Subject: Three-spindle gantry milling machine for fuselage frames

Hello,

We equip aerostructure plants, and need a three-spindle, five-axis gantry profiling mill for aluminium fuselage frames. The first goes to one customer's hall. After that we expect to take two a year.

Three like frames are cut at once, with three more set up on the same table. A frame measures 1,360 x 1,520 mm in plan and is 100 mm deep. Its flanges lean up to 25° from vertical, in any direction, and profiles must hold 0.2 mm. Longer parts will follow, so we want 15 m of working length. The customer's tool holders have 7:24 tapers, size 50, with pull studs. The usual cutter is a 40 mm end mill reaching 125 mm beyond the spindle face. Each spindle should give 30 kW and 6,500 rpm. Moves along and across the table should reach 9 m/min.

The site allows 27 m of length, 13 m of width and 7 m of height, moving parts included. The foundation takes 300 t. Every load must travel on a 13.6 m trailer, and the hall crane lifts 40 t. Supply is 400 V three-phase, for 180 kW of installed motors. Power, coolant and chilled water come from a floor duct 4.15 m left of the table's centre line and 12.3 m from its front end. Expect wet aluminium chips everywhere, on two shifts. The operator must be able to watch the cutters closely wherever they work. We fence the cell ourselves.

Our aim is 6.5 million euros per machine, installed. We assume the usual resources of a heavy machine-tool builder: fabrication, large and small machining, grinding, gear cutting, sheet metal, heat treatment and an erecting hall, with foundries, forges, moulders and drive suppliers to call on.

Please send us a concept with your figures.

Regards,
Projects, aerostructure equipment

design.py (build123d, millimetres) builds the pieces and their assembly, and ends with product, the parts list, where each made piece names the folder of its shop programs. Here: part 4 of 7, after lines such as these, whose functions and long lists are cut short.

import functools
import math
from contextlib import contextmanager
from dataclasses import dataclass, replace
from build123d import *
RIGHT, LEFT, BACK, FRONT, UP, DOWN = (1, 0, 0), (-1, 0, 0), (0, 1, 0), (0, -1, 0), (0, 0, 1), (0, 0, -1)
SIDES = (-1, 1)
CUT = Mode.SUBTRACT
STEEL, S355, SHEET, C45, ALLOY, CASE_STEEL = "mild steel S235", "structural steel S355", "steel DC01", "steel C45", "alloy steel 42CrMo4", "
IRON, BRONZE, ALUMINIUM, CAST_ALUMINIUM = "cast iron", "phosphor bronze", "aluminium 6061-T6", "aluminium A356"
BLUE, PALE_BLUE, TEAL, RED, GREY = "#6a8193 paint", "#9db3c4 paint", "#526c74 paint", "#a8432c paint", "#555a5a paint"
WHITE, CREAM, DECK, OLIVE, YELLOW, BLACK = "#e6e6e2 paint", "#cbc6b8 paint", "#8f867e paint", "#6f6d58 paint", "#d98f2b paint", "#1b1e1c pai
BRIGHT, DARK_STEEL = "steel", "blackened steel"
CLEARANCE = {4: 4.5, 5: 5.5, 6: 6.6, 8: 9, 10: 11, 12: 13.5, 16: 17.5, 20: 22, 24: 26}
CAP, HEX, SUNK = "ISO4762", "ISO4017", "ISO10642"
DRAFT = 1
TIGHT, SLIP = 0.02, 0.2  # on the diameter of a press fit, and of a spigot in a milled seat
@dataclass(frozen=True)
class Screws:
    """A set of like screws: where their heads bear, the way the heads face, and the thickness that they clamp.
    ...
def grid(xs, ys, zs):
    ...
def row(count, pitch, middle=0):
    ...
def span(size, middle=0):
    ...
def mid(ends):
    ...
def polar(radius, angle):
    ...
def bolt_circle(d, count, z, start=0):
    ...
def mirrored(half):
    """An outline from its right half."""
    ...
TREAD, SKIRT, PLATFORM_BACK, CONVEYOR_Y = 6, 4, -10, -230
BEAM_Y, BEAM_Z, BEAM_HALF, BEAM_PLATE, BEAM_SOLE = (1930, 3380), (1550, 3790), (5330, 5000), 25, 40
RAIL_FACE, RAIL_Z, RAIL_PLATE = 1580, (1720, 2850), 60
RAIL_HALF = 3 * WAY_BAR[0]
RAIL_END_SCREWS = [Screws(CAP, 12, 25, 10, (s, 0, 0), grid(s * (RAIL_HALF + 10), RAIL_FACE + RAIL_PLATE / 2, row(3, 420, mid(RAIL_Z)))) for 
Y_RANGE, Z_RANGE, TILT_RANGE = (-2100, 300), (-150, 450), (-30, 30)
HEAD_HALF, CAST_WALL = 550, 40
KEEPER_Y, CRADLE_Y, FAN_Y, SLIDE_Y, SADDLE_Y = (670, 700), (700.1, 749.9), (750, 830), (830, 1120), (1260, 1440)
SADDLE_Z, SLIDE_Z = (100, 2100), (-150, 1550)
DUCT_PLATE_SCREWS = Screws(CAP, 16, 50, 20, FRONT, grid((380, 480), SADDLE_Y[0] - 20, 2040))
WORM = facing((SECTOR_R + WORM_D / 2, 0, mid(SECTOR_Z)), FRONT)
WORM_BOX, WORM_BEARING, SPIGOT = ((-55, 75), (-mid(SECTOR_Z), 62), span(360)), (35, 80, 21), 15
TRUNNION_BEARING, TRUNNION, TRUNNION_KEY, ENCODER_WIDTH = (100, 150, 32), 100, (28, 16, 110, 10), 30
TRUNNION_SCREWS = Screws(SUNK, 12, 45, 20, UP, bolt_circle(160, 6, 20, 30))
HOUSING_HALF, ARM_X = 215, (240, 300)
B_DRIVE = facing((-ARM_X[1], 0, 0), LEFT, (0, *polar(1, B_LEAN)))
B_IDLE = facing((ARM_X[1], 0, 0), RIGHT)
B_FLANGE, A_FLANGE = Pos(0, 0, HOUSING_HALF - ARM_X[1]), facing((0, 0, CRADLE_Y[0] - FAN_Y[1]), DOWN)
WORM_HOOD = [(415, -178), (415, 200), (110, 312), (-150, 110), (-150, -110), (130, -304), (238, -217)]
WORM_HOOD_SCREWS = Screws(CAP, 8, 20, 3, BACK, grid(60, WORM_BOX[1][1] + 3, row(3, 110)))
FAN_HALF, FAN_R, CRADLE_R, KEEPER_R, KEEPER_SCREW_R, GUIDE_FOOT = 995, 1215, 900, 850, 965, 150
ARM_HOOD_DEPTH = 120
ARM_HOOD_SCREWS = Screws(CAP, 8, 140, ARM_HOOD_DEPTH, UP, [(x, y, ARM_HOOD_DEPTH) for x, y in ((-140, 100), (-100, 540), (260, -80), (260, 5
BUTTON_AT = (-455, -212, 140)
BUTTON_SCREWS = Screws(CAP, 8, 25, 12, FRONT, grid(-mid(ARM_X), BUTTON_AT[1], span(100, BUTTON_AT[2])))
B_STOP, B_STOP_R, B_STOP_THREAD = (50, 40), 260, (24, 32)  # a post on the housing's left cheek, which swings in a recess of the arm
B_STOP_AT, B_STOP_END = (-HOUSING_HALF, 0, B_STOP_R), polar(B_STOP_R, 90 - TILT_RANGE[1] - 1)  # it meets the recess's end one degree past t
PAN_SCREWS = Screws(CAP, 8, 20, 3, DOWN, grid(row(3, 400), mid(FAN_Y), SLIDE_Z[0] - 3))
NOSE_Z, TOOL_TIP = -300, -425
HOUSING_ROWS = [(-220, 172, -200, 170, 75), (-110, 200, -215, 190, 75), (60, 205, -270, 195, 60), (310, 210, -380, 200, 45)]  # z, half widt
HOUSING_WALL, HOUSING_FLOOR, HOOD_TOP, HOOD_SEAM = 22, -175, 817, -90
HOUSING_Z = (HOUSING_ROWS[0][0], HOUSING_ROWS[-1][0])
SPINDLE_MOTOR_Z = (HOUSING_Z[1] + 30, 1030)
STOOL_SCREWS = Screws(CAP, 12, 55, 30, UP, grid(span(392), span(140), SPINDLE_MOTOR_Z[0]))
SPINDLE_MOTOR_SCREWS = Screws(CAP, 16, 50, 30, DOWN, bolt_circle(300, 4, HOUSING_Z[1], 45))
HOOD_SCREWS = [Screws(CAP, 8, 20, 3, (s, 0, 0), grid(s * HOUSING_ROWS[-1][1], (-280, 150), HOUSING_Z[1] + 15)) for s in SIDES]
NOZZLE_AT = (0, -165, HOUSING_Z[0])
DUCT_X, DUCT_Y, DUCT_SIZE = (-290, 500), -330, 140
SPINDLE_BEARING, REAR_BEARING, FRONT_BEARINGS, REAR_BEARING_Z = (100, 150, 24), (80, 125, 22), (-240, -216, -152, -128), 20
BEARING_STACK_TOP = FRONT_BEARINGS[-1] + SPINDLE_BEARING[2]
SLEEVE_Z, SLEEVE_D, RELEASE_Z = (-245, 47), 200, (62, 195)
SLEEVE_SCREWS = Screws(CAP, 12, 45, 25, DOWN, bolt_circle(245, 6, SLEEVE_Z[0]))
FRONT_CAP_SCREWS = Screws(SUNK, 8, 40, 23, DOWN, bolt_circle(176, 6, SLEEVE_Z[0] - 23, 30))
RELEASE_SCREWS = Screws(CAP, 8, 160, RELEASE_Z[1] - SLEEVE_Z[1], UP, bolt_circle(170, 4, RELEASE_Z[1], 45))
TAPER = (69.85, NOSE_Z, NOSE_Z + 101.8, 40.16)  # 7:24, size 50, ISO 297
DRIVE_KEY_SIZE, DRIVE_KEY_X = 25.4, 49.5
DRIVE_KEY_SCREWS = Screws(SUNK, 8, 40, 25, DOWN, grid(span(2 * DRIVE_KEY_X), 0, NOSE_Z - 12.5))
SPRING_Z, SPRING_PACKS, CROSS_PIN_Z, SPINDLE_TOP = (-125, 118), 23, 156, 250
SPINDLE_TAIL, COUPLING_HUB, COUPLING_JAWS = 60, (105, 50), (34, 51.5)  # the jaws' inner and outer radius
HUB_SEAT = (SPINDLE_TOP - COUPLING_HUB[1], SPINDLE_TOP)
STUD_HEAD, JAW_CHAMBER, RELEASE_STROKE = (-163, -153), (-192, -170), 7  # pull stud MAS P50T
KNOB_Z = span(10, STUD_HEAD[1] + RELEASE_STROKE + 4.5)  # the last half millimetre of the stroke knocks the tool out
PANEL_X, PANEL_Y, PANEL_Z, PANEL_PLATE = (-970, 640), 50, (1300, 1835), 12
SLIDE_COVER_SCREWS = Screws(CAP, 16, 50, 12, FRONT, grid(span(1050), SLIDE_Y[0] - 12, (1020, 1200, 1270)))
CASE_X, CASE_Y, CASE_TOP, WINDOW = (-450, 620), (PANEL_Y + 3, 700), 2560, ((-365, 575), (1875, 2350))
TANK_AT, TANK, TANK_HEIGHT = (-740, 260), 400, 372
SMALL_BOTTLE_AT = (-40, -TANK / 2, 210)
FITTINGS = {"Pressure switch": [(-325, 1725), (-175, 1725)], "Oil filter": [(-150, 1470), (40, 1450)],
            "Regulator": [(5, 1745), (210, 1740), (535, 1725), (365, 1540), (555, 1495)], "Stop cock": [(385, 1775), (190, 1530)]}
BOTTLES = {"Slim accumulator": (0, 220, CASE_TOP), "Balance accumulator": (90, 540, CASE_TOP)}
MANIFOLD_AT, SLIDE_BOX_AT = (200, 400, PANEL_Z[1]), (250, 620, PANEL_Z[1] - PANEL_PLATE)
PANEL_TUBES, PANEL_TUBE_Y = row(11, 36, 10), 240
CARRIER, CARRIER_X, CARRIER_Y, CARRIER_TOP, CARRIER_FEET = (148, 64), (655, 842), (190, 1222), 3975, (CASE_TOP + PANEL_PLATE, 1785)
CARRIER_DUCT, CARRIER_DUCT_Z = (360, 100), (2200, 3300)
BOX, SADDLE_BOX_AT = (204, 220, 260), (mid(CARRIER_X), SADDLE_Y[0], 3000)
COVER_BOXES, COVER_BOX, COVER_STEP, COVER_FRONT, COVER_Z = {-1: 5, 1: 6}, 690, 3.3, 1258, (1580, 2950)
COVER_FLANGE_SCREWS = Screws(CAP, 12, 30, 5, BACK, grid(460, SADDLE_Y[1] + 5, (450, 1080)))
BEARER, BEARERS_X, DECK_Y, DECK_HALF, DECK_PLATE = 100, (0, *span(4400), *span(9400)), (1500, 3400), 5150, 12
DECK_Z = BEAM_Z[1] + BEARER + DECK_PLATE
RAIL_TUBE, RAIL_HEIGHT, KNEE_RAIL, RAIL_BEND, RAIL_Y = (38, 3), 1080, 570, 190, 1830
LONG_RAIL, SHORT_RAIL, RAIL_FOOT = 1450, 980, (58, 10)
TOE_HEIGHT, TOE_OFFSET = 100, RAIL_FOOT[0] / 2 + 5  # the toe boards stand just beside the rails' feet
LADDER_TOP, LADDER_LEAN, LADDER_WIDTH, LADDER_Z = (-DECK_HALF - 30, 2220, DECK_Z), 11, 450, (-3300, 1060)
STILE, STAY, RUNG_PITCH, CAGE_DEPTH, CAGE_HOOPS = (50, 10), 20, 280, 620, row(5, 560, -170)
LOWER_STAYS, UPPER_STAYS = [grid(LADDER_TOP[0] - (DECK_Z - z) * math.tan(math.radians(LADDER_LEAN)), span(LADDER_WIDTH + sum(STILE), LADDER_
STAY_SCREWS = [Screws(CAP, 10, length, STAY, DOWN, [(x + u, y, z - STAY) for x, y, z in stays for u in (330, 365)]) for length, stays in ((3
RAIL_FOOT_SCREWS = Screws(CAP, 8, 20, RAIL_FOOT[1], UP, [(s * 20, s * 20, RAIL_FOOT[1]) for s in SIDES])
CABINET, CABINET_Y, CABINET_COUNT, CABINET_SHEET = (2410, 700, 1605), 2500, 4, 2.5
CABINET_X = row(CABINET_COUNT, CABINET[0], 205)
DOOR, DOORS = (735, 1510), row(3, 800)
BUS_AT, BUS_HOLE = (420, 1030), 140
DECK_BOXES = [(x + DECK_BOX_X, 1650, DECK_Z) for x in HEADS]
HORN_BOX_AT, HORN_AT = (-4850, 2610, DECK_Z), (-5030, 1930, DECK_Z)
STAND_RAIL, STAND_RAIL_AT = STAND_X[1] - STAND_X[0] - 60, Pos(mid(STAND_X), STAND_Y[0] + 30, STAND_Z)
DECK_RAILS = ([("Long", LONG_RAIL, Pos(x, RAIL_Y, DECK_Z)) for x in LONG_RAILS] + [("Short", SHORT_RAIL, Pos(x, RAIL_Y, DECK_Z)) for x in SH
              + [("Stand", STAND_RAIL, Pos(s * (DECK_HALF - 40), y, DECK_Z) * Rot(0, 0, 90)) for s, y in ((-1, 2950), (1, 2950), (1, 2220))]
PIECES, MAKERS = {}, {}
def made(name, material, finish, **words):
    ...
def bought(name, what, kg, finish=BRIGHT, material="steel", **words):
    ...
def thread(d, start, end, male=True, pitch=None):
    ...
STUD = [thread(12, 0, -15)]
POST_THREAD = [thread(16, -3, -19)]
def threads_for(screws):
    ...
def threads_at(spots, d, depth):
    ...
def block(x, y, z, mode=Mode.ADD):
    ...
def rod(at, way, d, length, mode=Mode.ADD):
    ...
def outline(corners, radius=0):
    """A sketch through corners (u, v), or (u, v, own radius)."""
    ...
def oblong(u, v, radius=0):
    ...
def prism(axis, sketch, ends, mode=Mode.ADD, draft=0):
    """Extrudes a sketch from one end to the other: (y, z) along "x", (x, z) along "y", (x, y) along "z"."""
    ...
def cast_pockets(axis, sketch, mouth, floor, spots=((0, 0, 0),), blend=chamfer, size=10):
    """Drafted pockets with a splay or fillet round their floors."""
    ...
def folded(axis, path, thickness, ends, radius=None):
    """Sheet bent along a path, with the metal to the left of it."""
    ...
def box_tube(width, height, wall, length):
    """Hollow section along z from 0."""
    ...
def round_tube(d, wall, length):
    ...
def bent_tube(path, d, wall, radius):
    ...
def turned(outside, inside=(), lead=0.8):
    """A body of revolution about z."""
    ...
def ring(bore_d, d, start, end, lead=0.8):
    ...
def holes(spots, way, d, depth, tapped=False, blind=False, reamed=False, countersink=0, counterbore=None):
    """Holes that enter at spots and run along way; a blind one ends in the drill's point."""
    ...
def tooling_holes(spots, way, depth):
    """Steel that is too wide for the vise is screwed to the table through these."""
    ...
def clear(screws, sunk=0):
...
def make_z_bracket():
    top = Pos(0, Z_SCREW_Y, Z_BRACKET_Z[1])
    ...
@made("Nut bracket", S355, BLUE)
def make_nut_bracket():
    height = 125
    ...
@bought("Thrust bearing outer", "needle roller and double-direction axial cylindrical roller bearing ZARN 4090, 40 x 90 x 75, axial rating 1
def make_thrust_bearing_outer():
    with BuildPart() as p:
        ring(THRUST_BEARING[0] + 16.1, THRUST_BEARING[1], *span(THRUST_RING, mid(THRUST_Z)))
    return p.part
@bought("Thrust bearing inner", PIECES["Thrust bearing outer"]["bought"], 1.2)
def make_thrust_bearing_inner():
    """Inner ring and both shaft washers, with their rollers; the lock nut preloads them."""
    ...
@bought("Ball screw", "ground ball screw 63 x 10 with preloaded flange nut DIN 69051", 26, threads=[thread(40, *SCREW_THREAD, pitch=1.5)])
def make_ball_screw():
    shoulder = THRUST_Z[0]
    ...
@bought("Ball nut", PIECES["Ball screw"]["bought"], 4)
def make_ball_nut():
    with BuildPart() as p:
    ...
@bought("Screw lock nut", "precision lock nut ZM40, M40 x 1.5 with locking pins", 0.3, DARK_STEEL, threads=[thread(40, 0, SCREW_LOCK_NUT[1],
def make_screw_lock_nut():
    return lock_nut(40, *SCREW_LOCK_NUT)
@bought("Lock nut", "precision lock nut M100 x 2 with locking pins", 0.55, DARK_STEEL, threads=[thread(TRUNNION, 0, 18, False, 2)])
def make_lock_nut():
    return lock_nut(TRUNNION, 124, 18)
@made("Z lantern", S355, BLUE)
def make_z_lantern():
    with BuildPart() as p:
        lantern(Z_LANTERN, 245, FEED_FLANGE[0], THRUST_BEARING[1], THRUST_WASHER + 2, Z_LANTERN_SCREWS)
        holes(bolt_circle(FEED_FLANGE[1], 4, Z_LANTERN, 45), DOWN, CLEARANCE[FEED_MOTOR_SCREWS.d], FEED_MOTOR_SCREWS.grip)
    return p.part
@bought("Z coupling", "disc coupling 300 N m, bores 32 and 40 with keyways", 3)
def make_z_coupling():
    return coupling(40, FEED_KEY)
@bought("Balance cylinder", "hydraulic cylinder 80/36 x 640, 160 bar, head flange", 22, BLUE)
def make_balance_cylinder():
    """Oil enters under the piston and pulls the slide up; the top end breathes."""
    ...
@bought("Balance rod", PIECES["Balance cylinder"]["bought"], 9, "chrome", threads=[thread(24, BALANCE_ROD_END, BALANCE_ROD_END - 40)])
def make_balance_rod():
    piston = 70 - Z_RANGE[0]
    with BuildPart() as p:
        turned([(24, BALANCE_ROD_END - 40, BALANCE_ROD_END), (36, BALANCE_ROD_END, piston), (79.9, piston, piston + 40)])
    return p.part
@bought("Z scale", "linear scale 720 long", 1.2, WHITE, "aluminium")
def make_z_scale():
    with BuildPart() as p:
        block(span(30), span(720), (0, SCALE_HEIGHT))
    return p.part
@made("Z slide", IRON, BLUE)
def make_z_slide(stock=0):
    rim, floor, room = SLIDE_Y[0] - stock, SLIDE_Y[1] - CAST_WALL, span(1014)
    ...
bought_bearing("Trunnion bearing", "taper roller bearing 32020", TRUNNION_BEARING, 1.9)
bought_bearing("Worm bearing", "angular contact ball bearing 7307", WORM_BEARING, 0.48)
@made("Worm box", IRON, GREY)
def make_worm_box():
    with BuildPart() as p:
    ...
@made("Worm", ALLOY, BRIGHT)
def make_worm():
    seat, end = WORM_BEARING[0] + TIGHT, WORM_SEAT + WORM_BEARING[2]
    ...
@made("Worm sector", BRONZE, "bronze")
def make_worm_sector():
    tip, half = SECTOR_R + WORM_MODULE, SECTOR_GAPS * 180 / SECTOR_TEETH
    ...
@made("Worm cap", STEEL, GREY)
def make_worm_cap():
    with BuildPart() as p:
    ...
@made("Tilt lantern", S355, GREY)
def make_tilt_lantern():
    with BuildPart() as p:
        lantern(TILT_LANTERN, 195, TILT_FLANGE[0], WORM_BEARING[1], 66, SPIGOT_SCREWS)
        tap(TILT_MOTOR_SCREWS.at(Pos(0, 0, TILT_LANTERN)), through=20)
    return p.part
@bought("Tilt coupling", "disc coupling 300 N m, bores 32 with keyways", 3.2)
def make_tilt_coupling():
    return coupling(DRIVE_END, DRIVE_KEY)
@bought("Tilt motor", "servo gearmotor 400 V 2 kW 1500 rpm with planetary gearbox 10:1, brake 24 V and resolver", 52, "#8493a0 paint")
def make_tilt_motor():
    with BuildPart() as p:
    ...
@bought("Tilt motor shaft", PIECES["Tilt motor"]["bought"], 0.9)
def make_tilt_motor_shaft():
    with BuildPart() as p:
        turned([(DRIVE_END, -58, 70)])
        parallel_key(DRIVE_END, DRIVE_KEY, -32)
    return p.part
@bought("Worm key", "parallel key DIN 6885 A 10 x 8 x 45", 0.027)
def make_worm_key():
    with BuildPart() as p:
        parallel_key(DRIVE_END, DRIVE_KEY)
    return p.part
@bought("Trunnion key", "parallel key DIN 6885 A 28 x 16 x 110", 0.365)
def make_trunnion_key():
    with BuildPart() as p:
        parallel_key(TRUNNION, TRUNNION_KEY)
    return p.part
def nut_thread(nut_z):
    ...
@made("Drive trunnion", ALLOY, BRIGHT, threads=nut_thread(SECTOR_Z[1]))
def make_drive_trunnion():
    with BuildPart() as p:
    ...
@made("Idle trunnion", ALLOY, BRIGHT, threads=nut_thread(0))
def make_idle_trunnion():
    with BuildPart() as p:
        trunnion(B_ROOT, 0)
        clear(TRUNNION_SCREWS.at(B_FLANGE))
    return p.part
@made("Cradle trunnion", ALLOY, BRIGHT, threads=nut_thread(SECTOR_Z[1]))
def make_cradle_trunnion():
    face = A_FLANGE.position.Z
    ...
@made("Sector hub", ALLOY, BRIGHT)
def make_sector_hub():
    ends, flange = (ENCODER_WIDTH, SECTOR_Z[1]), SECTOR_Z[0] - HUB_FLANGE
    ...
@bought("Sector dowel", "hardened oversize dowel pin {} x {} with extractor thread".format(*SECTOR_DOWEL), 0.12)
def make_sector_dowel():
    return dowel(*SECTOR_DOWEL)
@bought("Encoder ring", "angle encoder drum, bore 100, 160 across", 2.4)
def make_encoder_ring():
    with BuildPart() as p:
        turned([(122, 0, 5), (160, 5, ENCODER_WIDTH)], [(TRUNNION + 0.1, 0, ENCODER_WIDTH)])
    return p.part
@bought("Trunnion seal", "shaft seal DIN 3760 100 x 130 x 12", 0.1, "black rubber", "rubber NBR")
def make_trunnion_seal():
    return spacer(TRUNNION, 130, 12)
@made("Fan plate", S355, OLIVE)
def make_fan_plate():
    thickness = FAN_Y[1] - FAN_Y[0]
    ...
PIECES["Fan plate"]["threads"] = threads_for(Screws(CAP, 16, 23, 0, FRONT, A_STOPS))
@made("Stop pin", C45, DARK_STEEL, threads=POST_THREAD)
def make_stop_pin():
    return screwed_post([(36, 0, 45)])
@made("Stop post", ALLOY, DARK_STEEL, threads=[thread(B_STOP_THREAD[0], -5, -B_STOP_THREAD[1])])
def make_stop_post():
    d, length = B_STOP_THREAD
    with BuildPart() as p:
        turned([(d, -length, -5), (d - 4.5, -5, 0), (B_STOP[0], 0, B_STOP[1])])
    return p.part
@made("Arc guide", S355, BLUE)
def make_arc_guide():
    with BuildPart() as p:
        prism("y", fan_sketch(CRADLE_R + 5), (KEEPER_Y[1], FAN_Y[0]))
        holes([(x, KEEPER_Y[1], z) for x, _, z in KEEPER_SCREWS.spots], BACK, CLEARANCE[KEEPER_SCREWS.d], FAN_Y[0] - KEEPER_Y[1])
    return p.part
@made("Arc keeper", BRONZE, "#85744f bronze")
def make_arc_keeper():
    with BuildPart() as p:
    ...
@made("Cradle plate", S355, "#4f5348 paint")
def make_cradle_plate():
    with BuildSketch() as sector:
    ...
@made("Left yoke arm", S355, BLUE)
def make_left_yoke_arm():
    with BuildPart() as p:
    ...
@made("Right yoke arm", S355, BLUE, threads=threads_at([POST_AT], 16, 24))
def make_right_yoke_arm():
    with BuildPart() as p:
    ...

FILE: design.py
@made("Arm hood", CAST_ALUMINIUM, BLUE)
def make_arm_hood(stock=0):
    shape = lambda inset: outline([(335 - inset, inset - 150), (335 - inset, 645 - inset), (inset / 2 - 120, 645 - inset), (inset - 200, 520 - inset / 3),
                                   (inset - 200, inset / 2 - 60), (inset / 2 - 110, inset - 150)], 30 - inset)
    with BuildPart() as p:
        prism("z", shape(0), (ARM_HOOD_DEPTH, -stock), draft=DRAFT)
        cast_pockets("z", shape(9), -stock, ARM_HOOD_DEPTH - 8, blend=fillet, size=4)
        for x, y, _ in ARM_HOOD_SCREWS.spots:
            prism("z", oblong(span(26, x), span(26, y), 12), (ARM_HOOD_DEPTH - 8, -stock), draft=DRAFT)
        clear(ARM_HOOD_SCREWS)
    return p.part


@made("Lifting post", S355, BLUE, threads=POST_THREAD)
def make_lifting_post():
    return screwed_post([(110, 0, 400, 66), (66, 400, 420), (130, 420, 455)])


@made("Worm hood rim", SHEET, GREY)
def make_worm_hood_rim():
    with BuildPart() as p:
        folded("z", WORM_HOOD, 2, (14, WORM_BOX[1][1] - WORM_BOX[1][0]), 20)
    return p.part


@made("Worm hood lid", SHEET, GREY)
def make_worm_hood_lid():
    height = WORM_BOX[1][1] - WORM_BOX[1][0]
    with BuildPart() as p:
        prism("z", outline([WORM_HOOD[0], *[(*corner, 22) for corner in WORM_HOOD[1:-1]], WORM_HOOD[-1], (WORM_HOOD[-1][0], WORM_HOOD[0][1])]), (height, height + 3))
        clear(WORM_HOOD_SCREWS.at(WORM))
    return p.part


@made("Button bracket", STEEL, GREY)
def make_button_bracket():
    x, y, z = BUTTON_AT
    with BuildPart() as p:
        prism("y", oblong((x - 85, -ARM_X[0] - 5), span(150, z), 8), (y, y + BUTTON_SCREWS.grip))
        clear(BUTTON_SCREWS)
        holes([BUTTON_AT], BACK, 12, BUTTON_SCREWS.grip, tapped=True)
    return p.part


def stud():
    rod((0, 0, 0), DOWN, 12, 15)


@bought("Button box", "push button box 24 V with jog keys, on an M12 stud", 1.6, BLACK, "aluminium", threads=STUD + threads_at([(35, -25, 80)], 12, 16))
def make_button_box():
    with BuildPart() as p:
        stud()
        prism("z", oblong(span(170), span(155), 10), (0, 80))
        for x, y in ((-45, 40), (0, 40), (45, 40), (-45, -25)):
            rod((x, y, 80), UP, 28, 8)
        rod((35, -25, 80), DOWN, 12, 16, CUT)
    return p.part


@bought("Terminal box", "junction box IP65 with keyed sockets and hose couplings, on an M12 stud", 6, BLUE, "aluminium", threads=STUD)
@bought("Deck box", "junction box IP65 with keyed sockets and hose couplings, black, on an M12 stud", 6, BLACK, "aluminium", threads=STUD)
def make_terminal_box():
    with BuildPart() as p:
        stud()
        prism("z", oblong(span(BOX[0]), span(BOX[1]), 12), (0, BOX[2] - 20))
        prism("z", oblong(span(BOX[0] + 6), span(BOX[1] + 6), 15), (BOX[2] - 20, BOX[2]))
    return p.part


@made("Slide pan", SHEET, GREY)
def make_slide_pan():
    with BuildPart() as p:
        block(span(2 * HEAD_HALF), (FAN_Y[0] + 5, SLIDE_Y[1]), (SLIDE_Z[0] - 3, SLIDE_Z[0]))
        clear(PAN_SCREWS)
    return p.part


# ---------------------------------------------------------------- Spindle housing

def housing_section(z, half, front, back, chamfer, inset=0):
    half, front, back = half - inset, front + inset, back - inset
    return Pos(0, 0, z) * outline(mirrored([(half - chamfer, front), (half, front + chamfer), (half, back)]), 20)


def housing_core(top):
    """The room inside the housing; the walls are thicker behind the trunnions."""
    rows = [(HOUSING_FLOOR, 183, -206, 178, 75), *HOUSING_ROWS[1:], (top, *HOUSING_ROWS[-1][1:])]
    with BuildPart() as p:
        loft([housing_section(*r, HOUSING_WALL) for r in rows], ruled=True)
        for s in SIDES:
            prism("z", oblong((s * 176, s * 260), span(230), 10), (HOUSING_FLOOR, top), CUT)
    return p.part


@made("Spindle housing", IRON, BLUE, threads=threads_for(Screws(CAP, *B_STOP_THREAD, 0, LEFT, [B_STOP_AT])))
def make_spindle_housing(stock=0, cored=True):
    beyond = lambda end, before: [a + (a - b) * stock / abs(end[0] - before[0]) for a, b in zip(end, before)]
    rows = [beyond(*HOUSING_ROWS[:2]), *HOUSING_ROWS[1:-1], beyond(*HOUSING_ROWS[:-3:-1])]
    with BuildPart() as p:
        loft([housing_section(*r) for r in rows], ruled=True)
        prism("x", outline(mirrored([(104, HOUSING_ROWS[1][0]), (112, HOUSING_Z[1] + stock)])), span(2 * (HOUSING_HALF + stock)))
        if cored:
            add(housing_core(HOUSING_Z[1] + stock + 1), mode=CUT)
            rod((0, 0, HOUSING_FLOOR), DOWN, SLEEVE_D - 10, 50, CUT)
        bores([(0, 0, HOUSING_Z[0])], UP, SLEEVE_D, HOUSING_FLOOR - HOUSING_Z[0])
        for side, drive in zip(SIDES, (B_DRIVE, B_IDLE)):
            bores([(side * HOUSING_HALF, 0, 0)], (-side, 0, 0), TRUNNION, 40)
            tap(TRUNNION_SCREWS.at(drive * B_FLANGE), through=39)
        holes([B_STOP_AT], RIGHT, B_STOP_THREAD[0], 39, tapped=True)
        tap(SLEEVE_SCREWS)
        tap(STOOL_SCREWS)
        holes([NOZZLE_AT], UP, 12, HOUSING_FLOOR - HOUSING_Z[0], tapped=True)
    return p.part


@bought("Coolant nozzle", "ball coolant nozzle M12, bore 6", 0.06, BRIGHT, "stainless steel", threads=STUD)
def make_coolant_nozzle():
    with BuildPart() as p:
        turned([(12, -15, 0), (24, 0, 12), (24, 12, 24, 12)], [(6, -15, 24)], 0.5)
    return p.part


def hood_path(inset=0, seam=None):
    _, half, front, back, chamfer = HOUSING_ROWS[-1]
    right = [(half - inset, seam or back - inset), (half - inset, front + chamfer + inset), (half - chamfer - inset, front + inset)]
    return mirrored(right)[::-1]


@made("Motor stool", S355, BLUE)
def make_motor_stool():
    with BuildPart() as p:
        prism("z", outline(hood_path(3), 6), (HOUSING_Z[1], SPINDLE_MOTOR_Z[0]))
        bores([(0, 0, SPINDLE_MOTOR_Z[0])], DOWN, 250, STOOL_SCREWS.grip)
        holes([(0, -230, SPINDLE_MOTOR_Z[0])], DOWN, 60, STOOL_SCREWS.grip)
        clear(STOOL_SCREWS)
        tooling_holes(grid(span(340), (-280, 165), SPINDLE_MOTOR_Z[0]), DOWN, STOOL_SCREWS.grip)
        clear(SPINDLE_MOTOR_SCREWS)
        for screws in HOOD_SCREWS:
            tap(screws)
    return p.part


@made("Motor hood", SHEET, BLUE)
def make_motor_hood():
    with BuildPart() as p:
        folded("z", hood_path(seam=HOOD_SEAM), 3, (HOUSING_Z[1], HOOD_TOP))
        holes([(20, HOUSING_ROWS[-1][2], 610)], BACK, 60, 3)
        for screws in HOOD_SCREWS:
            clear(replace(screws, spots=screws.spots[:1]))
    return p.part


@made("Hood back", SHEET, BLUE)
def make_hood_back():
    _, half, _, back, _ = HOUSING_ROWS[-1]
    with BuildPart() as p:
        folded("z", mirrored([(half, HOOD_SEAM), (half, back)]), 3, (HOUSING_Z[1], HOOD_TOP))
        for screws in HOOD_SCREWS:
            clear(replace(screws, spots=screws.spots[1:]))
    return p.part


@made("Hood lid", SHEET, BLUE)
def make_hood_lid():
    with BuildPart() as p:
        prism("z", outline(hood_path()), (HOOD_TOP, HOOD_TOP + 3))
        prism("z", oblong(span(316), span(316), 20), (HOOD_TOP, HOOD_TOP + 3), CUT)
        holes([(-90, -210, HOOD_TOP)], UP, 40, 3)
    return p.part


@made("Terminal duct", STEEL, BLUE)
def make_terminal_duct():
    with BuildPart() as p:
        box_tube(DUCT_SIZE, DUCT_SIZE, 4, DUCT_X[1] - DUCT_X[0])
    return p.part


@made("Duct cap", SHEET, BLUE)
def make_duct_cap():
    with BuildPart() as p:
        block(span(DUCT_SIZE), span(DUCT_SIZE), (0, 3))
    return p.part


@bought("Spindle motor", "liquid-cooled spindle motor 400 V 37 kW, 235 N m to 1500 rpm, 7200 rpm at most, with encoder", 230, BLUE, threads=threads_for(SPINDLE_MOTOR_SCREWS))
def make_spindle_motor():
    with BuildPart() as p:
        prism("z", oblong(span(310), span(310), 20), SPINDLE_MOTOR_Z)
        rod((0, 0, SPINDLE_MOTOR_Z[0]), DOWN, 249.95, 5)
        rod((0, 0, SPINDLE_MOTOR_Z[0] - 5), UP, 55.1, 405, CUT)
        tap(SPINDLE_MOTOR_SCREWS)
    return p.part


@bought("Spindle motor shaft", PIECES["Spindle motor"]["bought"], 9)
def make_spindle_motor_shaft():
    with BuildPart() as p:
        turned([(55, SPINDLE_TOP + 28, SPINDLE_MOTOR_Z[0] + 400)])
    return p.part


# ---------------------------------------------------------------- Spindle cartridge

bought_bearing("Spindle bearing", "precision angular contact ball bearing 7020 P4", SPINDLE_BEARING, 1.25)
bought_bearing("Rear bearing", "precision cylindrical roller bearing N1016", REAR_BEARING, 0.9)


@made("Spindle shaft", CASE_STEEL, BRIGHT, threads=nut_thread(BEARING_STACK_TOP))
def make_spindle_shaft():
    nut = BEARING_STACK_TOP
    with BuildPart() as p:
        turned([(128.57, NOSE_Z, FRONT_BEARINGS[0]), (SPINDLE_BEARING[0] + TIGHT, FRONT_BEARINGS[0], nut - 1), (97, nut - 1, nut + 3), (100, nut + 3, nut + 22),
                (92, nut + 22, REAR_BEARING_Z), (REAR_BEARING[0] + TIGHT, REAR_BEARING_Z, HUB_SEAT[0]), (SPINDLE_TAIL + TIGHT, *HUB_SEAT)],
               [TAPER, (37, TAPER[2], JAW_CHAMBER[1]), (34, JAW_CHAMBER[1], SPRING_Z[0]), (46, SPRING_Z[0], SPINDLE_TOP)])
        recess(44, JAW_CHAMBER)
        pocket((0, 0, NOSE_Z), DOWN, (170, DRIVE_KEY_SIZE), 12.5)
        tap(DRIVE_KEY_SCREWS)
        holes(bolt_circle(101.6, 4, NOSE_Z, 45), UP, 16, 30, tapped=True, blind=True)
        for s in SIDES:  # the cross pin's travel; with no tool it stops the collar short of the release cylinder
            pocket((s * REAR_BEARING[0] / 2 + s * TIGHT, 0, CROSS_PIN_Z - 8), (s, 0, 0), (16.4, 36), 22, 8.2)
    return p.part


@made("Spindle sleeve", C45, DARK_STEEL)
def make_spindle_sleeve():
    with BuildPart() as p:
        turned([(275, SLEEVE_Z[0], HOUSING_Z[0]), (SLEEVE_D - 0.03, HOUSING_Z[0], HOUSING_FLOOR), (SLEEVE_D - 4, HOUSING_FLOOR, SLEEVE_Z[1])],
               [(SPINDLE_BEARING[1], SLEEVE_Z[0], BEARING_STACK_TOP), (138, BEARING_STACK_TOP, REAR_BEARING_Z - 10), (116, REAR_BEARING_Z - 10, REAR_BEARING_Z),
                (REAR_BEARING[1] - TIGHT, REAR_BEARING_Z, SLEEVE_Z[1])])
        clear(SLEEVE_SCREWS)
        tap(FRONT_CAP_SCREWS)
        tap(RELEASE_SCREWS)
    return p.part


@made("Front cap", C45, BRIGHT)
def make_front_cap():
    face = SLEEVE_Z[0] - FRONT_CAP_SCREWS.grip
    with BuildPart() as p:
        turned([(210, face, SLEEVE_Z[0]), (SPINDLE_BEARING[1] - 0.05, SLEEVE_Z[0], FRONT_BEARINGS[0])], [(129.2, face, FRONT_BEARINGS[0])])
        clear(FRONT_CAP_SCREWS)
    return p.part


@made("Rear cap", C45, DARK_STEEL)
def make_rear_cap():
    seat = REAR_BEARING_Z + REAR_BEARING[2]
    with BuildPart() as p:
        turned([(REAR_BEARING[1] - SLIP, seat, SLEEVE_Z[1]), (SLEEVE_D - 4, SLEEVE_Z[1], RELEASE_Z[0])], [(112, seat, seat + 8), (81, seat + 8, RELEASE_Z[0])])
        holes([(x, y, RELEASE_Z[0]) for x, y, _ in RELEASE_SCREWS.spots], DOWN, CLEARANCE[RELEASE_SCREWS.d], RELEASE_Z[0] - SLEEVE_Z[1])
    return p.part


SPINDLE_SPACER = FRONT_BEARINGS[2] - FRONT_BEARINGS[1] - SPINDLE_BEARING[2]


@made("Inner spacer", C45, BRIGHT)
def make_inner_spacer():
    return spacer(SPINDLE_BEARING[0] + 0.2, 118, SPINDLE_SPACER)


@made("Outer spacer", C45, BRIGHT)
def make_outer_spacer():
    return spacer(132, SPINDLE_BEARING[1] - 0.2, SPINDLE_SPACER)


@made("Drawbar", ALLOY, BRIGHT, threads=[thread(20, SPRING_Z[1] + 5, SPRING_Z[1] + 26)])
def make_drawbar():
    with BuildPart() as p:
        turned([(23, *KNOB_Z), (17, KNOB_Z[1], KNOB_Z[1] + 12), (22, KNOB_Z[1] + 12, SPRING_Z[1]), (16.5, SPRING_Z[1], SPRING_Z[1] + 5), (20, SPRING_Z[1] + 5, SPRING_Z[1] + 26)])
        holes([(0, 11.5, mid(KNOB_Z))], FRONT, 4, 23, reamed=True)
    return p.part


@made("Drawbar head", ALLOY, BRIGHT, threads=[thread(20, SPRING_Z[1], SPRING_Z[1] + 27, False)])
def make_drawbar_head():
    with BuildPart() as p:
        turned([(45.7, SPRING_Z[1], CROSS_PIN_Z + 20)])
        holes([(0, 0, SPRING_Z[1])], UP, 20, 27, tapped=True, blind=True)
        holes([(23, 0, CROSS_PIN_Z)], LEFT, 16, 46, reamed=True)
    return p.part


@made("Drawbar collar", C45, DARK_STEEL)
def make_drawbar_collar():
    with BuildPart() as p:
        ring(REAR_BEARING[0] + 0.2, 130, *span(40, CROSS_PIN_Z))
        holes([(65, 0, CROSS_PIN_Z)], LEFT, 16, 130, reamed=True)
    return p.part


@bought("Cross pin", "hardened oversize dowel pin 16 x 120", 0.19)
def make_cross_pin():
    return dowel(16, 120)


@bought("Disc springs", "stack of 92 disc springs DIN 2093 A 45 x 22.4 x 2.5 in fours, 253 free, 18.7 kN as fitted, 30.5 kN released", 2.2, DARK_STEEL, "spring steel")
def make_disc_springs():
    levels = row(SPRING_PACKS + 1, (SPRING_Z[1] - SPRING_Z[0]) / SPRING_PACKS, mid(SPRING_Z))
    with BuildPart() as p:
        revolve(Plane.XZ * outline([(22.5 - 3 * (k % 2), z) for k, z in enumerate(levels)] + [(11.2, SPRING_Z[1]), (11.2, SPRING_Z[0])]), Axis.Z)
    return p.part


@bought("Gripper jaw", "half of a four-petal pull stud gripper, size 50", 0.04)
def make_gripper_jaw():
    """The bore holds the petals shut; six millimetres down they spread into the chamber."""
    tip, top = JAW_CHAMBER[1] + 1, KNOB_Z[1] + 7
    with BuildPart() as p:
        turned([(33.7, tip, tip + 5), (27.4, tip + 5, top)], [(17.4, tip, STUD_HEAD[0]), (23.4, STUD_HEAD[0], KNOB_Z[1]), (17.4, KNOB_Z[1], top)], 0.5)
        block((-20, 2.1), span(40), (tip, top), CUT)
        block((0, 20), span(3), (tip, KNOB_Z[1] - 2), CUT)
    return p.part


@bought("Jaw pin", "ISO2338 4x26", 0.003)
def make_jaw_pin():
    """Keeps the two jaws apart, and turns them with the drawbar."""
    with BuildPart() as p:
        turned([(4, 0, 26)], lead=0.4)
    return p.part


@bought("Tool holder", "7:24 size 50 tool holder with pull stud and 40 mm end mill", 5)
def make_tool_holder():
    with BuildPart() as p:
        turned([(40, TOOL_TIP, -370), (64, -370, -335), (97.5, -335, NOSE_Z - 3), (TAPER[0], NOSE_Z - 3, NOSE_Z), TAPER, (17, TAPER[2], STUD_HEAD[0]), (23, *STUD_HEAD)], lead=0.5)
        with PolarLocations(56, 2):
            with Locations((0, 0, -320)):
                Box(40, DRIVE_KEY_SIZE + 0.3, 40, mode=CUT)
        with PolarLocations(20, 3):
            with Locations((0, 0, TOOL_TIP)):
                Cylinder(9, 90, mode=CUT)
    return p.part


@made("Drive key", C45, DARK_STEEL)
def make_drive_key():
    with BuildPart() as p:
        block(span(25), span(DRIVE_KEY_SIZE), span(25))
        clear(replace(DRIVE_KEY_SCREWS, spots=[(0, 0, -12.5)]))
    return p.part


@bought("Release cylinder", "hollow hydraulic tool release cylinder 40 kN at 125 bar, stroke 10, with clamp sensor", 15)
def make_release_cylinder():
    with BuildPart() as p:
        turned([(SLEEVE_D - 4, *RELEASE_Z)], [(136, RELEASE_Z[0], CROSS_PIN_Z + 23), (84, CROSS_PIN_Z + 23, RELEASE_Z[1])])
        clear(replace(RELEASE_SCREWS, grip=RELEASE_Z[1] - RELEASE_Z[0]))
    return p.part


def jaws(count, half_angle, start, ends, root=COUPLING_JAWS[0]):
    for k in range(count):
        a = start + k * 360 / count
        prism("z", outline([polar(r, a + s * half_angle) for r, s in ((root, -1), (COUPLING_JAWS[1], -1), (COUPLING_JAWS[1], 1), (root, 1))]), ends)


def coupling_hub(bore_d):
    with BuildPart() as p:
        ring(bore_d, COUPLING_HUB[0], -COUPLING_HUB[1], 0)
        jaws(4, 12.5, 0, (0, 25))
    return p.part


@bought("Spindle hub", "precision jaw coupling hub size 48, steel, balanced G2.5, rated to 9000 rpm, shrink bore 60", 2.5)
def make_spindle_hub():
    return coupling_hub(SPINDLE_TAIL - TIGHT)


@bought("Motor hub", "precision jaw coupling hub size 48, steel, balanced G2.5, rated to 9000 rpm, shrink bore 55", 2.7)
def make_motor_hub():
    return coupling_hub(55 - 2 * TIGHT)


@bought("Spider", "backlash-free jaw coupling spider size 48, 98 Shore A, 525 N m, rated to 9000 rpm", 0.07, "#c0281e plastic", "TPU")
def make_spider():
    with BuildPart() as p:
        ring(51, 66.2, 1, 26)
        jaws(8, 10, 22.5, (0, 27), root=31)
    return p.part


# ---------------------------------------------------------------- Upper housing

@made("Slide cover", STEEL, "#2b3030 paint")
def make_slide_cover():
    with BuildSketch() as shape:
        add(oblong(span(2 * HEAD_HALF), (800, PANEL_Z[1])))
        with Locations((0, SLIDE_Z[0])):
            Circle(FAN_R + 3, mode=CUT)
    with BuildPart() as p:
        prism("y", shape.sketch, (SLIDE_Y[0] - SLIDE_COVER_SCREWS.grip, SLIDE_Y[0]))
        clear(SLIDE_COVER_SCREWS)
        holes([(250, SLIDE_Y[0], 1130)], FRONT, 80, SLIDE_COVER_SCREWS.grip)
    return p.part


SHELF_Y, SHELF_BRACKETS = (PANEL_Y + PANEL_PLATE, SLIDE_Y[0] - SLIDE_COVER_SCREWS.grip), span(960)


@made("Shelf bracket", STEEL, BLUE)
def make_shelf_bracket():
    with BuildPart() as p:
        block(span(PANEL_PLATE), SHELF_Y, (PANEL_Z[0], PANEL_Z[1] - PANEL_PLATE))
        prism("x", oblong(span(560, mid(SHELF_Y)), (1400, 1750), 60), span(PANEL_PLATE), CUT)
    return p.part


@made("Shelf", STEEL, BLUE)
def make_shelf():
    with BuildPart() as p:
        block(PANEL_X, SHELF_Y, (PANEL_Z[1] - PANEL_PLATE, PANEL_Z[1]))
        holes([MANIFOLD_AT, (*SLIDE_BOX_AT[:2], PANEL_Z[1])], DOWN, 12, PANEL_PLATE, tapped=True)
        holes([(500, 400, PANEL_Z[1]), (TANK_AT[0], 620, PANEL_Z[1])], DOWN, 120, PANEL_PLATE)
        prism("z", oblong((PANEL_TUBES[0] - 20, PANEL_TUBES[-1] + 20), span(40, PANEL_TUBE_Y), 15), (PANEL_Z[1] - PANEL_PLATE, PANEL_Z[1]), CUT)
    return p.part


@made("Valve panel", STEEL, BLUE)
def make_valve_panel():
    with BuildPart() as p:
        block(PANEL_X, (PANEL_Y, SHELF_Y[0]), PANEL_Z)
        holes([(x, PANEL_Y, z) for spots in FITTINGS.values() for x, z in spots], BACK, 12, PANEL_PLATE, tapped=True)
    return p.part


@made("Valve case", SHEET, BLUE)
def make_valve_case():
    with BuildPart() as p:
        folded("y", [(CASE_X[1], PANEL_Z[1]), (CASE_X[1], CASE_TOP), (CASE_X[0], CASE_TOP), (CASE_X[0], PANEL_Z[1])], 3, CASE_Y)
        holes(list(BOTTLES.values()), DOWN, CLEARANCE[12], 3)
    return p.part


def case_wall(y):
    prism("y", outline([(CASE_X[0], PANEL_Z[1]), (CASE_X[1], PANEL_Z[1]), (CASE_X[1], CASE_TOP, 7.5), (CASE_X[0], CASE_TOP, 7.5)]), (y, y + 3))


@made("Window frame", SHEET, BLUE)
def make_window_frame():
    with BuildPart() as p:
        case_wall(PANEL_Y)
        prism("y", oblong(WINDOW[0], (WINDOW[1][0], CASE_TOP - 50), 8), (PANEL_Y, CASE_Y[0]), CUT)
    return p.part

@made("Window header", SHEET, "#7d817a paint")
def make_window_header():
    with BuildPart() as p:
        block((WINDOW[0][0] - 20, WINDOW[0][1] + 20), (CASE_Y[0], CASE_Y[0] + 3), (WINDOW[1][1], CASE_TOP - 30))
    return p.part


@bought("Case window", "tinted safety glass 980 x 495 x 5", 6, "#24241a plastic", "glass")
def make_case_window():
    with BuildPart() as p:
        block((WINDOW[0][0] - 20, WINDOW[0][1] + 20), (CASE_Y[0], CASE_Y[0] + 5), (WINDOW[1][0] - 20, WINDOW[1][1]))
    return p.part


@made("Case back", SHEET, BLUE)
def make_case_back():
    with BuildPart() as p:
        case_wall(CASE_Y[1])
        prism("y", oblong((CASE_X[0] + 50, CASE_X[1] - 15), (PANEL_Z[1] + 15, WINDOW[1][1] + 30), 8), (CASE_Y[1], CASE_Y[1] + 3), CUT)
    return p.part


@made("Oil tank", STEEL, BLUE)
def make_oil_tank():
    with BuildPart() as p:
        box_tube(TANK, TANK, PANEL_PLATE, TANK_HEIGHT)
        holes([SMALL_BOTTLE_AT], BACK, 12, PANEL_PLATE, tapped=True)
    return p.part


TANK_FITTINGS = {"Oil pump": (0, -60, PANEL_PLATE), "Filler stem": (150, 150, PANEL_PLATE)}
SUCTION_AT, RETURN_AT = (-150, -60, PANEL_PLATE), (-60, 150, PANEL_PLATE)


@made("Tank lid", STEEL, BLUE)
def make_tank_lid():
    with BuildPart() as p:
        prism("z", oblong(span(TANK + 30), span(TANK + 30), 10), (0, PANEL_PLATE))
        holes(list(TANK_FITTINGS.values()), DOWN, 12, PANEL_PLATE, tapped=True)
        holes([SUCTION_AT, RETURN_AT], DOWN, 20, PANEL_PLATE)
    return p.part


def bottle(d, length, height):
    """A gas bottle that lies on a foot."""
    with BuildPart() as p:
        rod((-length / 2, 0, height), RIGHT, d, length)
        fillet(p.edges().filter_by(GeomType.CIRCLE), 0.36 * d)
        rod((-length / 2 - 60, 0, height), RIGHT, 0.25 * d, length + 120)
        block(span(length / 2), span(0.6 * d), (0, 10))
        for x in span(length / 2 - 30):
            block(span(24, x), span(0.5 * d), (0, height))
            rod((x - 14, 0, height), RIGHT, d + 6, 28)
        stud()
    return p.part


@bought("Balance accumulator", "bladder accumulator 16 l 200 bar with clamp foot", 48, "#7f97ab paint", threads=STUD)
def make_balance_accumulator():
    return bottle(200, 700, 200)


@bought("Slim accumulator", "nitrogen bottle 8 l 200 bar with clamp foot", 22, "#7f97ab paint", threads=STUD)
def make_slim_accumulator():
    return bottle(125, 810, 78)


@bought("Small accumulator", "bladder accumulator 1.5 l 200 bar with clamp foot", 6, "#8493a0 paint", threads=STUD)
def make_small_accumulator():
    return bottle(115, 290, 70)


@bought("Oil pump", "gear pump 2.4 l/min, 140 bar, with motor 400 V 0.75 kW on a foot", 17, "#8d9188 paint", threads=STUD)
def make_oil_pump():
    with BuildPart() as p:
        stud()
        block((-60, 120), span(120), (0, 60))
        for x, d, length in ((-210, 125, 120), (-90, 80, 70), (-20, 170, 25), (5, 145, 200)):
            rod((x, 0, 125), RIGHT, d, length)
        block((50, 140), span(80), (150, 235))
    return p.part


@bought("Filler stem", "tank breather with level switch on a stem", 3, CREAM, "aluminium", threads=STUD)
def make_filler_stem():
    with BuildPart() as p:
        turned([(12, -15, 0), (40, 0, 600), (110, 600, 720)], lead=2)
    return p.part


@bought("Manifold", "hydraulic manifold with check valve, relief valve 150 bar and four solenoid valves 24 V", 45, "#8a7442 paint", threads=STUD)
def make_manifold():
    with BuildPart() as p:
        stud()
        block((-400, 20), span(120), (0, 120))
        with Locations(*grid(row(4, 100, -190), 0, 170)):
            Box(50, 220, 100)
    return p.part


@bought("Pressure switch", "pressure switch 24 V with bulkhead stud", 0.9, "#cfc8c0 plastic", "aluminium", threads=STUD)
def make_pressure_switch():
    with BuildPart() as p:
        stud()
        prism("z", oblong(span(105), span(135), 10), (0, 70))
        rod((0, -125, 35), BACK, 32, 210)
    return p.part


@bought("Oil filter", "line filter with bowl and bulkhead stud", 1.2, "#cf7a3c plastic", "aluminium", threads=STUD)
def make_oil_filter():
    with BuildPart() as p:
        stud()
        block(span(100), span(50), (0, 110))
        rod((0, -25, 58), FRONT, 96, 125)
        rod((0, 25, 58), BACK, 40, 40)
    return p.part


@bought("Regulator", "pressure regulator with unions and bulkhead stud", 1.6, "brass", "brass", threads=STUD)
def make_regulator():
    with BuildPart() as p:
        turned([(12, -15, 0), (60, 0, 70), (36, 70, 95)], lead=2)
        rod((-80, 0, 36), RIGHT, 28, 160)
        rod((0, 0, 36), FRONT, 46, 85)
    return p.part


@bought("Stop cock", "stop cock with unions and bulkhead stud", 0.9, "copper", "brass", threads=STUD)
def make_stop_cock():
    with BuildPart() as p:
        turned([(12, -15, 0), (44, 0, 60), (16, 60, 75), (64, 75, 88)], lead=2)
        rod((-62, 0, 36), RIGHT, 26, 124)
    return p.part


CARRIER_FRONT = CARRIER_Y[0] + CARRIER[1] / 2


def carrier_shelf(x0, top, openings):
    with BuildPart() as p:
        block((x0, CARRIER_X[1] + 100), (SHELF_Y[0], 330), (top - PANEL_PLATE, top))
        for x, margin in openings:
            prism("z", oblong(span(CARRIER[0] + margin, x), span(CARRIER[1] + margin, CARRIER_FRONT), 3), (top - PANEL_PLATE, top), CUT)
    return p.part


@made("Upper carrier shelf", STEEL, BLUE)
def make_upper_carrier_shelf():
    return carrier_shelf(540, CARRIER_FEET[0], zip(CARRIER_X, (-12, 6)))


@made("Lower carrier shelf", STEEL, BLUE)
def make_lower_carrier_shelf():
    return carrier_shelf(SHELF_BRACKETS[1] + PANEL_PLATE / 2, CARRIER_FEET[1], [(CARRIER_X[1], -12)])


def carrier(foot):
    radius, rear = (CARRIER_Y[1] - CARRIER_Y[0]) / 2, CARRIER_DUCT_Z[1] - Z_RANGE[1] - 50
    with BuildPart() as p:
        for wall, mode in ((0, Mode.ADD), (2, CUT)):
            arch = lambda inset: [(CARRIER_Y[0] + inset, foot), (CARRIER_Y[0] + inset, CARRIER_TOP - inset, radius - inset),
                                  (CARRIER_Y[1] - inset, CARRIER_TOP - inset, radius - inset), (CARRIER_Y[1] - inset, rear)]
            prism("x", outline(arch(wall) + arch(CARRIER[1] - wall)[::-1]), span(CARRIER[0] - 2 * wall), mode)
    return p.part


@bought("Hose carrier", "enclosed steel band cable carrier 148 x 64, 2.9 m", 20, "#7c7568 paint")
def make_hose_carrier():
    return carrier(CARRIER_FEET[0])


@bought("Cable carrier", "enclosed steel band cable carrier 148 x 64, 3.7 m", 25, "#6f6f64 paint")
def make_cable_carrier():
    return carrier(CARRIER_FEET[1])


@made("Duct plate", STEEL, GREY)
def make_duct_plate():
    left, right = span(CARRIER_DUCT[0] - 40, mid(CARRIER_X))
    shape = [(340, 2005), (right, 2005), (right, 3150), (left, 3150), (left, 2400), (340, 2100)]
    with BuildPart() as p:
        prism("y", outline(shape, 10), (SADDLE_Y[0] - DUCT_PLATE_SCREWS.grip, SADDLE_Y[0]))
        clear(DUCT_PLATE_SCREWS)
        holes([SADDLE_BOX_AT], FRONT, 12, DUCT_PLATE_SCREWS.grip, tapped=True)
    return p.part


@made("Carrier duct", STEEL, "#2b3030 paint")
def make_carrier_duct():
    with BuildPart() as p:
        box_tube(*CARRIER_DUCT, 8, CARRIER_DUCT_Z[1] - CARRIER_DUCT_Z[0])
    return p.part


@bought("Stud nut", "ISO4032 M12", 0.017)
def make_stud_nut():
    with BuildPart() as p:
        with BuildSketch():
            RegularPolygon(9, 6, major_radius=False)
            Circle(6, mode=CUT)
        extrude(amount=10.8)
    return p.part


# ---------------------------------------------------------------- Covers of the crossrail

def cover_box(number):
    """Box 0 is the largest; each rides on the next."""
    inset, half = number * COVER_STEP, (COVER_Z[1] - COVER_Z[0]) / 2
    with BuildPart() as p:
        folded("x", [(RAIL_FACE - 5, half - inset), (COVER_FRONT + inset, half - inset), (COVER_FRONT + inset, inset - half), (RAIL_FACE - 5, inset - half)],
               3, span(COVER_BOX), 20 - inset)
    return p.part


COVER_NAMES = [f"Cover box {letter}" for letter in "ABCDEF"]
for _number, _name in enumerate(COVER_NAMES):
    bought(_name, "telescopic steel way cover with wipers", 32, "#8d8579 steel")(functools.partial(cover_box, _number))


@made("Crossrail end", STEEL, BLUE)
def make_crossrail_end():
    with BuildPart() as p:
        inset = (len(COVER_NAMES) - 1) * COVER_STEP
        prism("x", oblong((COVER_FRONT + inset, BEAM_Y[0]), (COVER_Z[0] + inset, COVER_Z[1] - inset), 23 - inset), span(10))
        clear(RAIL_END_SCREWS[1].at(Pos(-RAIL_HALF - 5, 0)))
    return p.part


@made("Cover flange", STEEL, BLUE)
def make_cover_flange():
    with BuildPart() as p:
        folded("z", [(420, SADDLE_Y[1]), (HEAD_HALF + 8, SADDLE_Y[1]), (HEAD_HALF + 8, COVER_FRONT + 3)], 5, span(720, 765))
        clear(COVER_FLANGE_SCREWS)
    return p.part


# ---------------------------------------------------------------- Walkway, rails and ladder

@made("Deck bearer", STEEL, BLUE)
def make_deck_bearer():
    with BuildPart() as p:
        box_tube(BEARER, BEARER, 5, DECK_Y[1] - DECK_Y[0] - 60)
    return p.part


def rail_feet(width, place):
    return [place * Pos(x, 0) for x in span(width)]


@made("Walkway", STEEL, BLUE)
def make_walkway():
    with BuildPart() as p:
        block(span(2 * DECK_HALF), DECK_Y, (DECK_Z - DECK_PLATE, DECK_Z))
        holes([*DECK_BOXES, HORN_BOX_AT, HORN_AT], DOWN, 12, DECK_PLATE, tapped=True)
        tap(STAY_SCREWS[1], through=DECK_PLATE)
        for _, width, place in DECK_RAILS:
            for foot in rail_feet(width, place):
                tap(RAIL_FOOT_SCREWS.at(foot), through=DECK_PLATE)
        for x in CABINET_X:  # cable ways under the cabinets
            prism("z", oblong(span(2100, x), span(360, 2900), 30), (DECK_Z - DECK_PLATE, DECK_Z), CUT)
        for x, y, _ in DECK_BOXES:
            prism("z", oblong(span(190, x), span(70, y + 60), 10), (DECK_Z - DECK_PLATE, DECK_Z), CUT)
    return p.part


@made("Walkway fascia", STEEL, BLUE)
def make_walkway_fascia():
    top = DECK_Z - DECK_PLATE
    with BuildPart() as p:
        prism("y", outline(mirrored([(DECK_HALF, top), (DECK_HALF, top - 30), (DECK_HALF - 130, top - BEARER)])), (DECK_Y[0], DECK_Y[0] + TREAD))
    return p.part


def hoop(width):
    with BuildPart() as p:
        bent_tube([(-width / 2, 0, 0), (-width / 2, 0, RAIL_HEIGHT), (width / 2, 0, RAIL_HEIGHT), (width / 2, 0, 0)], *RAIL_TUBE, RAIL_BEND)
    return p.part


@made("Rail foot", STEEL, "#879bab paint")
def make_rail_foot():
    with BuildPart() as p:
        prism("z", oblong(span(RAIL_FOOT[0]), span(RAIL_FOOT[0]), 8), (0, RAIL_FOOT[1]))
        clear(RAIL_FOOT_SCREWS)
    return p.part


def knee_rail(width):
    with BuildPart() as p:
        round_tube(30, 3, width - RAIL_TUBE[0])
    return p.part


@made("Long handrail", STEEL, "#879bab paint")
def make_long_handrail():
    return hoop(LONG_RAIL)


@made("Long knee rail", STEEL, "#879bab paint")
def make_long_knee_rail():
    return knee_rail(LONG_RAIL)


@made("Short handrail", STEEL, "#879bab paint")
def make_short_handrail():
    return hoop(SHORT_RAIL)


@made("Short knee rail", STEEL, "#879bab paint")
def make_short_knee_rail():
    return knee_rail(SHORT_RAIL)


@made("Stand handrail", STEEL, "#aab3bd paint")
def make_stand_handrail():
    return hoop(STAND_RAIL)


@made("Stand knee rail", STEEL, "#aab3bd paint")
def make_stand_knee_rail():
    return knee_rail(STAND_RAIL)


def toe_board(length):
    with BuildPart() as p:
        block(span(length), span(TREAD), (0, TOE_HEIGHT))
    return p.part


@made("Toe board", STEEL, "#879bab paint")
def make_toe_board():
    return toe_board(DECK_HALF - 2)


@made("End toe board", STEEL, "#879bab paint")
def make_end_toe_board():
    return toe_board(STAND_RAIL + 40)


RUNGS = [-k * RUNG_PITCH - 60 for k in range(12)]


@made("Ladder stile", STEEL, BLUE)
def make_ladder_stile():
    with BuildPart() as p:
        block(span(STILE[0]), span(STILE[1]), LADDER_Z)
    return p.part


@made("Ladder rung", STEEL, BLUE)
def make_ladder_rung():
    with BuildPart() as p:
        round_tube(30, 3, LADDER_WIDTH - STILE[1])
    return p.part


@made("Cage hoop", STEEL, BLUE)
def make_cage_hoop():
    half = (LADDER_WIDTH + STILE[1]) / 2
    with BuildPart() as p:
        folded("z", [(STILE[0] / 2, -half), (-CAGE_DEPTH, -half), (-CAGE_DEPTH, half), (STILE[0] / 2, half)], 5, span(50), half - 30)
    return p.part


@made("Cage bar", STEEL, BLUE)
def make_cage_bar():
    with BuildPart() as p:
        block(span(40), span(6), (CAGE_HOOPS[0] - 25, CAGE_HOOPS[-1] + 25))
    return p.part


LADDER = Pos(*LADDER_TOP) * Rot(0, LADDER_LEAN, 0)


@made("Ladder stay", STEEL, BLUE)
def make_ladder_stay():
    with BuildPart() as p:
        block((-40, 385), span(STILE[0]), (-STAY, 0))
        clear(replace(STAY_SCREWS[0], spots=STAY_SCREWS[0].spots[:2]).at(Pos(*LOWER_STAYS[0]).inverse()))
    return p.part


@bought("Horn", "warning horn 24 V on a foot", 3, "#3f6f9c paint", "aluminium", threads=STUD)
def make_horn():
    with BuildPart() as p:
        stud()
        rod((0, 0, 0), UP, 50, 90)
        rod((0, -50, 190), BACK, 240, 100)
        rod((0, -50, 190), BACK, 200, 80, CUT)
        rod((0, -50, 190), BACK, 80, 80)
    return p.part


# ---------------------------------------------------------------- Cabinets

@made("Cabinet shell", SHEET, BLUE)
def make_cabinet_shell():
    half = CABINET[0] / 2 - 1
    with BuildPart() as p:
        folded("z", [(half, CABINET_SHEET), (half, CABINET[1]), (-half, CABINET[1]), (-half, CABINET_SHEET)], CABINET_SHEET, (0, CABINET[2]))
        for s in SIDES:
            holes([(s * half, *BUS_AT)], (-s, 0, 0), BUS_HOLE, CABINET_SHEET)
    return p.part


@bought("Bus grommet", "cable grommet for a 140 mm hole", 0.04, "black rubber", "rubber EPDM")
def make_bus_grommet():
    with BuildPart() as p:
        turned([(BUS_HOLE, -CABINET_SHEET, 0), (BUS_HOLE + 16, 0, 4)], [(BUS_HOLE - 12, -CABINET_SHEET, 4)], 0)
    return p.part


@bought("Blind grommet", "membrane grommet for a 140 mm hole, pierced for one cable", 0.07, "black rubber", "rubber EPDM")
def make_blind_grommet():
    with BuildPart() as p:
        turned([(BUS_HOLE, -CABINET_SHEET, 0), (BUS_HOLE + 16, 0, 4)], [(8, -CABINET_SHEET, 4)], 0)
    return p.part


@made("Cabinet front", SHEET, "#748aa0 paint")
def make_cabinet_front():
    with BuildPart() as p:
        block(span(CABINET[0] - 2), (0, CABINET_SHEET), (0, CABINET[2]))
        for x in DOORS:
            prism("y", oblong(span(DOOR[0] + 16, x), span(DOOR[1] + 16, CABINET[2] / 2), 10), (0, CABINET_SHEET), CUT)
    return p.part


@made("Cabinet roof", SHEET, BLUE)
def make_cabinet_roof():
    with BuildPart() as p:
        block(span(CABINET[0] - 2), (-15, CABINET[1]), (CABINET[2], CABINET[2] + CABINET_SHEET))
        for x, y, _ in grid(DOORS, row(4, 40, 480), 0):  # vents
            prism("z", oblong(span(400, x), span(10, y), 5), (CABINET[2], CABINET[2] + CABINET_SHEET), CUT)
    return p.part


HANDLE_AT, LAMPS = (60 - DOOR[0] / 2, 0, 820), grid(span(100, -40), 0, (1380, 1460))


def door(spots):
    with BuildPart() as p:
        folded("z", [(-DOOR[0] / 2, 25), (-DOOR[0] / 2, 0), (DOOR[0] / 2, 0), (DOOR[0] / 2, 25)], 2, span(DOOR[1], CABINET[2] / 2))
        holes(spots, BACK, CLEARANCE[12], 2)
    return p.part


@made("Cabinet door", SHEET, "#748aa0 paint")
def make_cabinet_door():
    return door([HANDLE_AT])


@made("Lamp door", SHEET, "#748aa0 paint")
def make_lamp_door():
    return door([HANDLE_AT, *LAMPS])
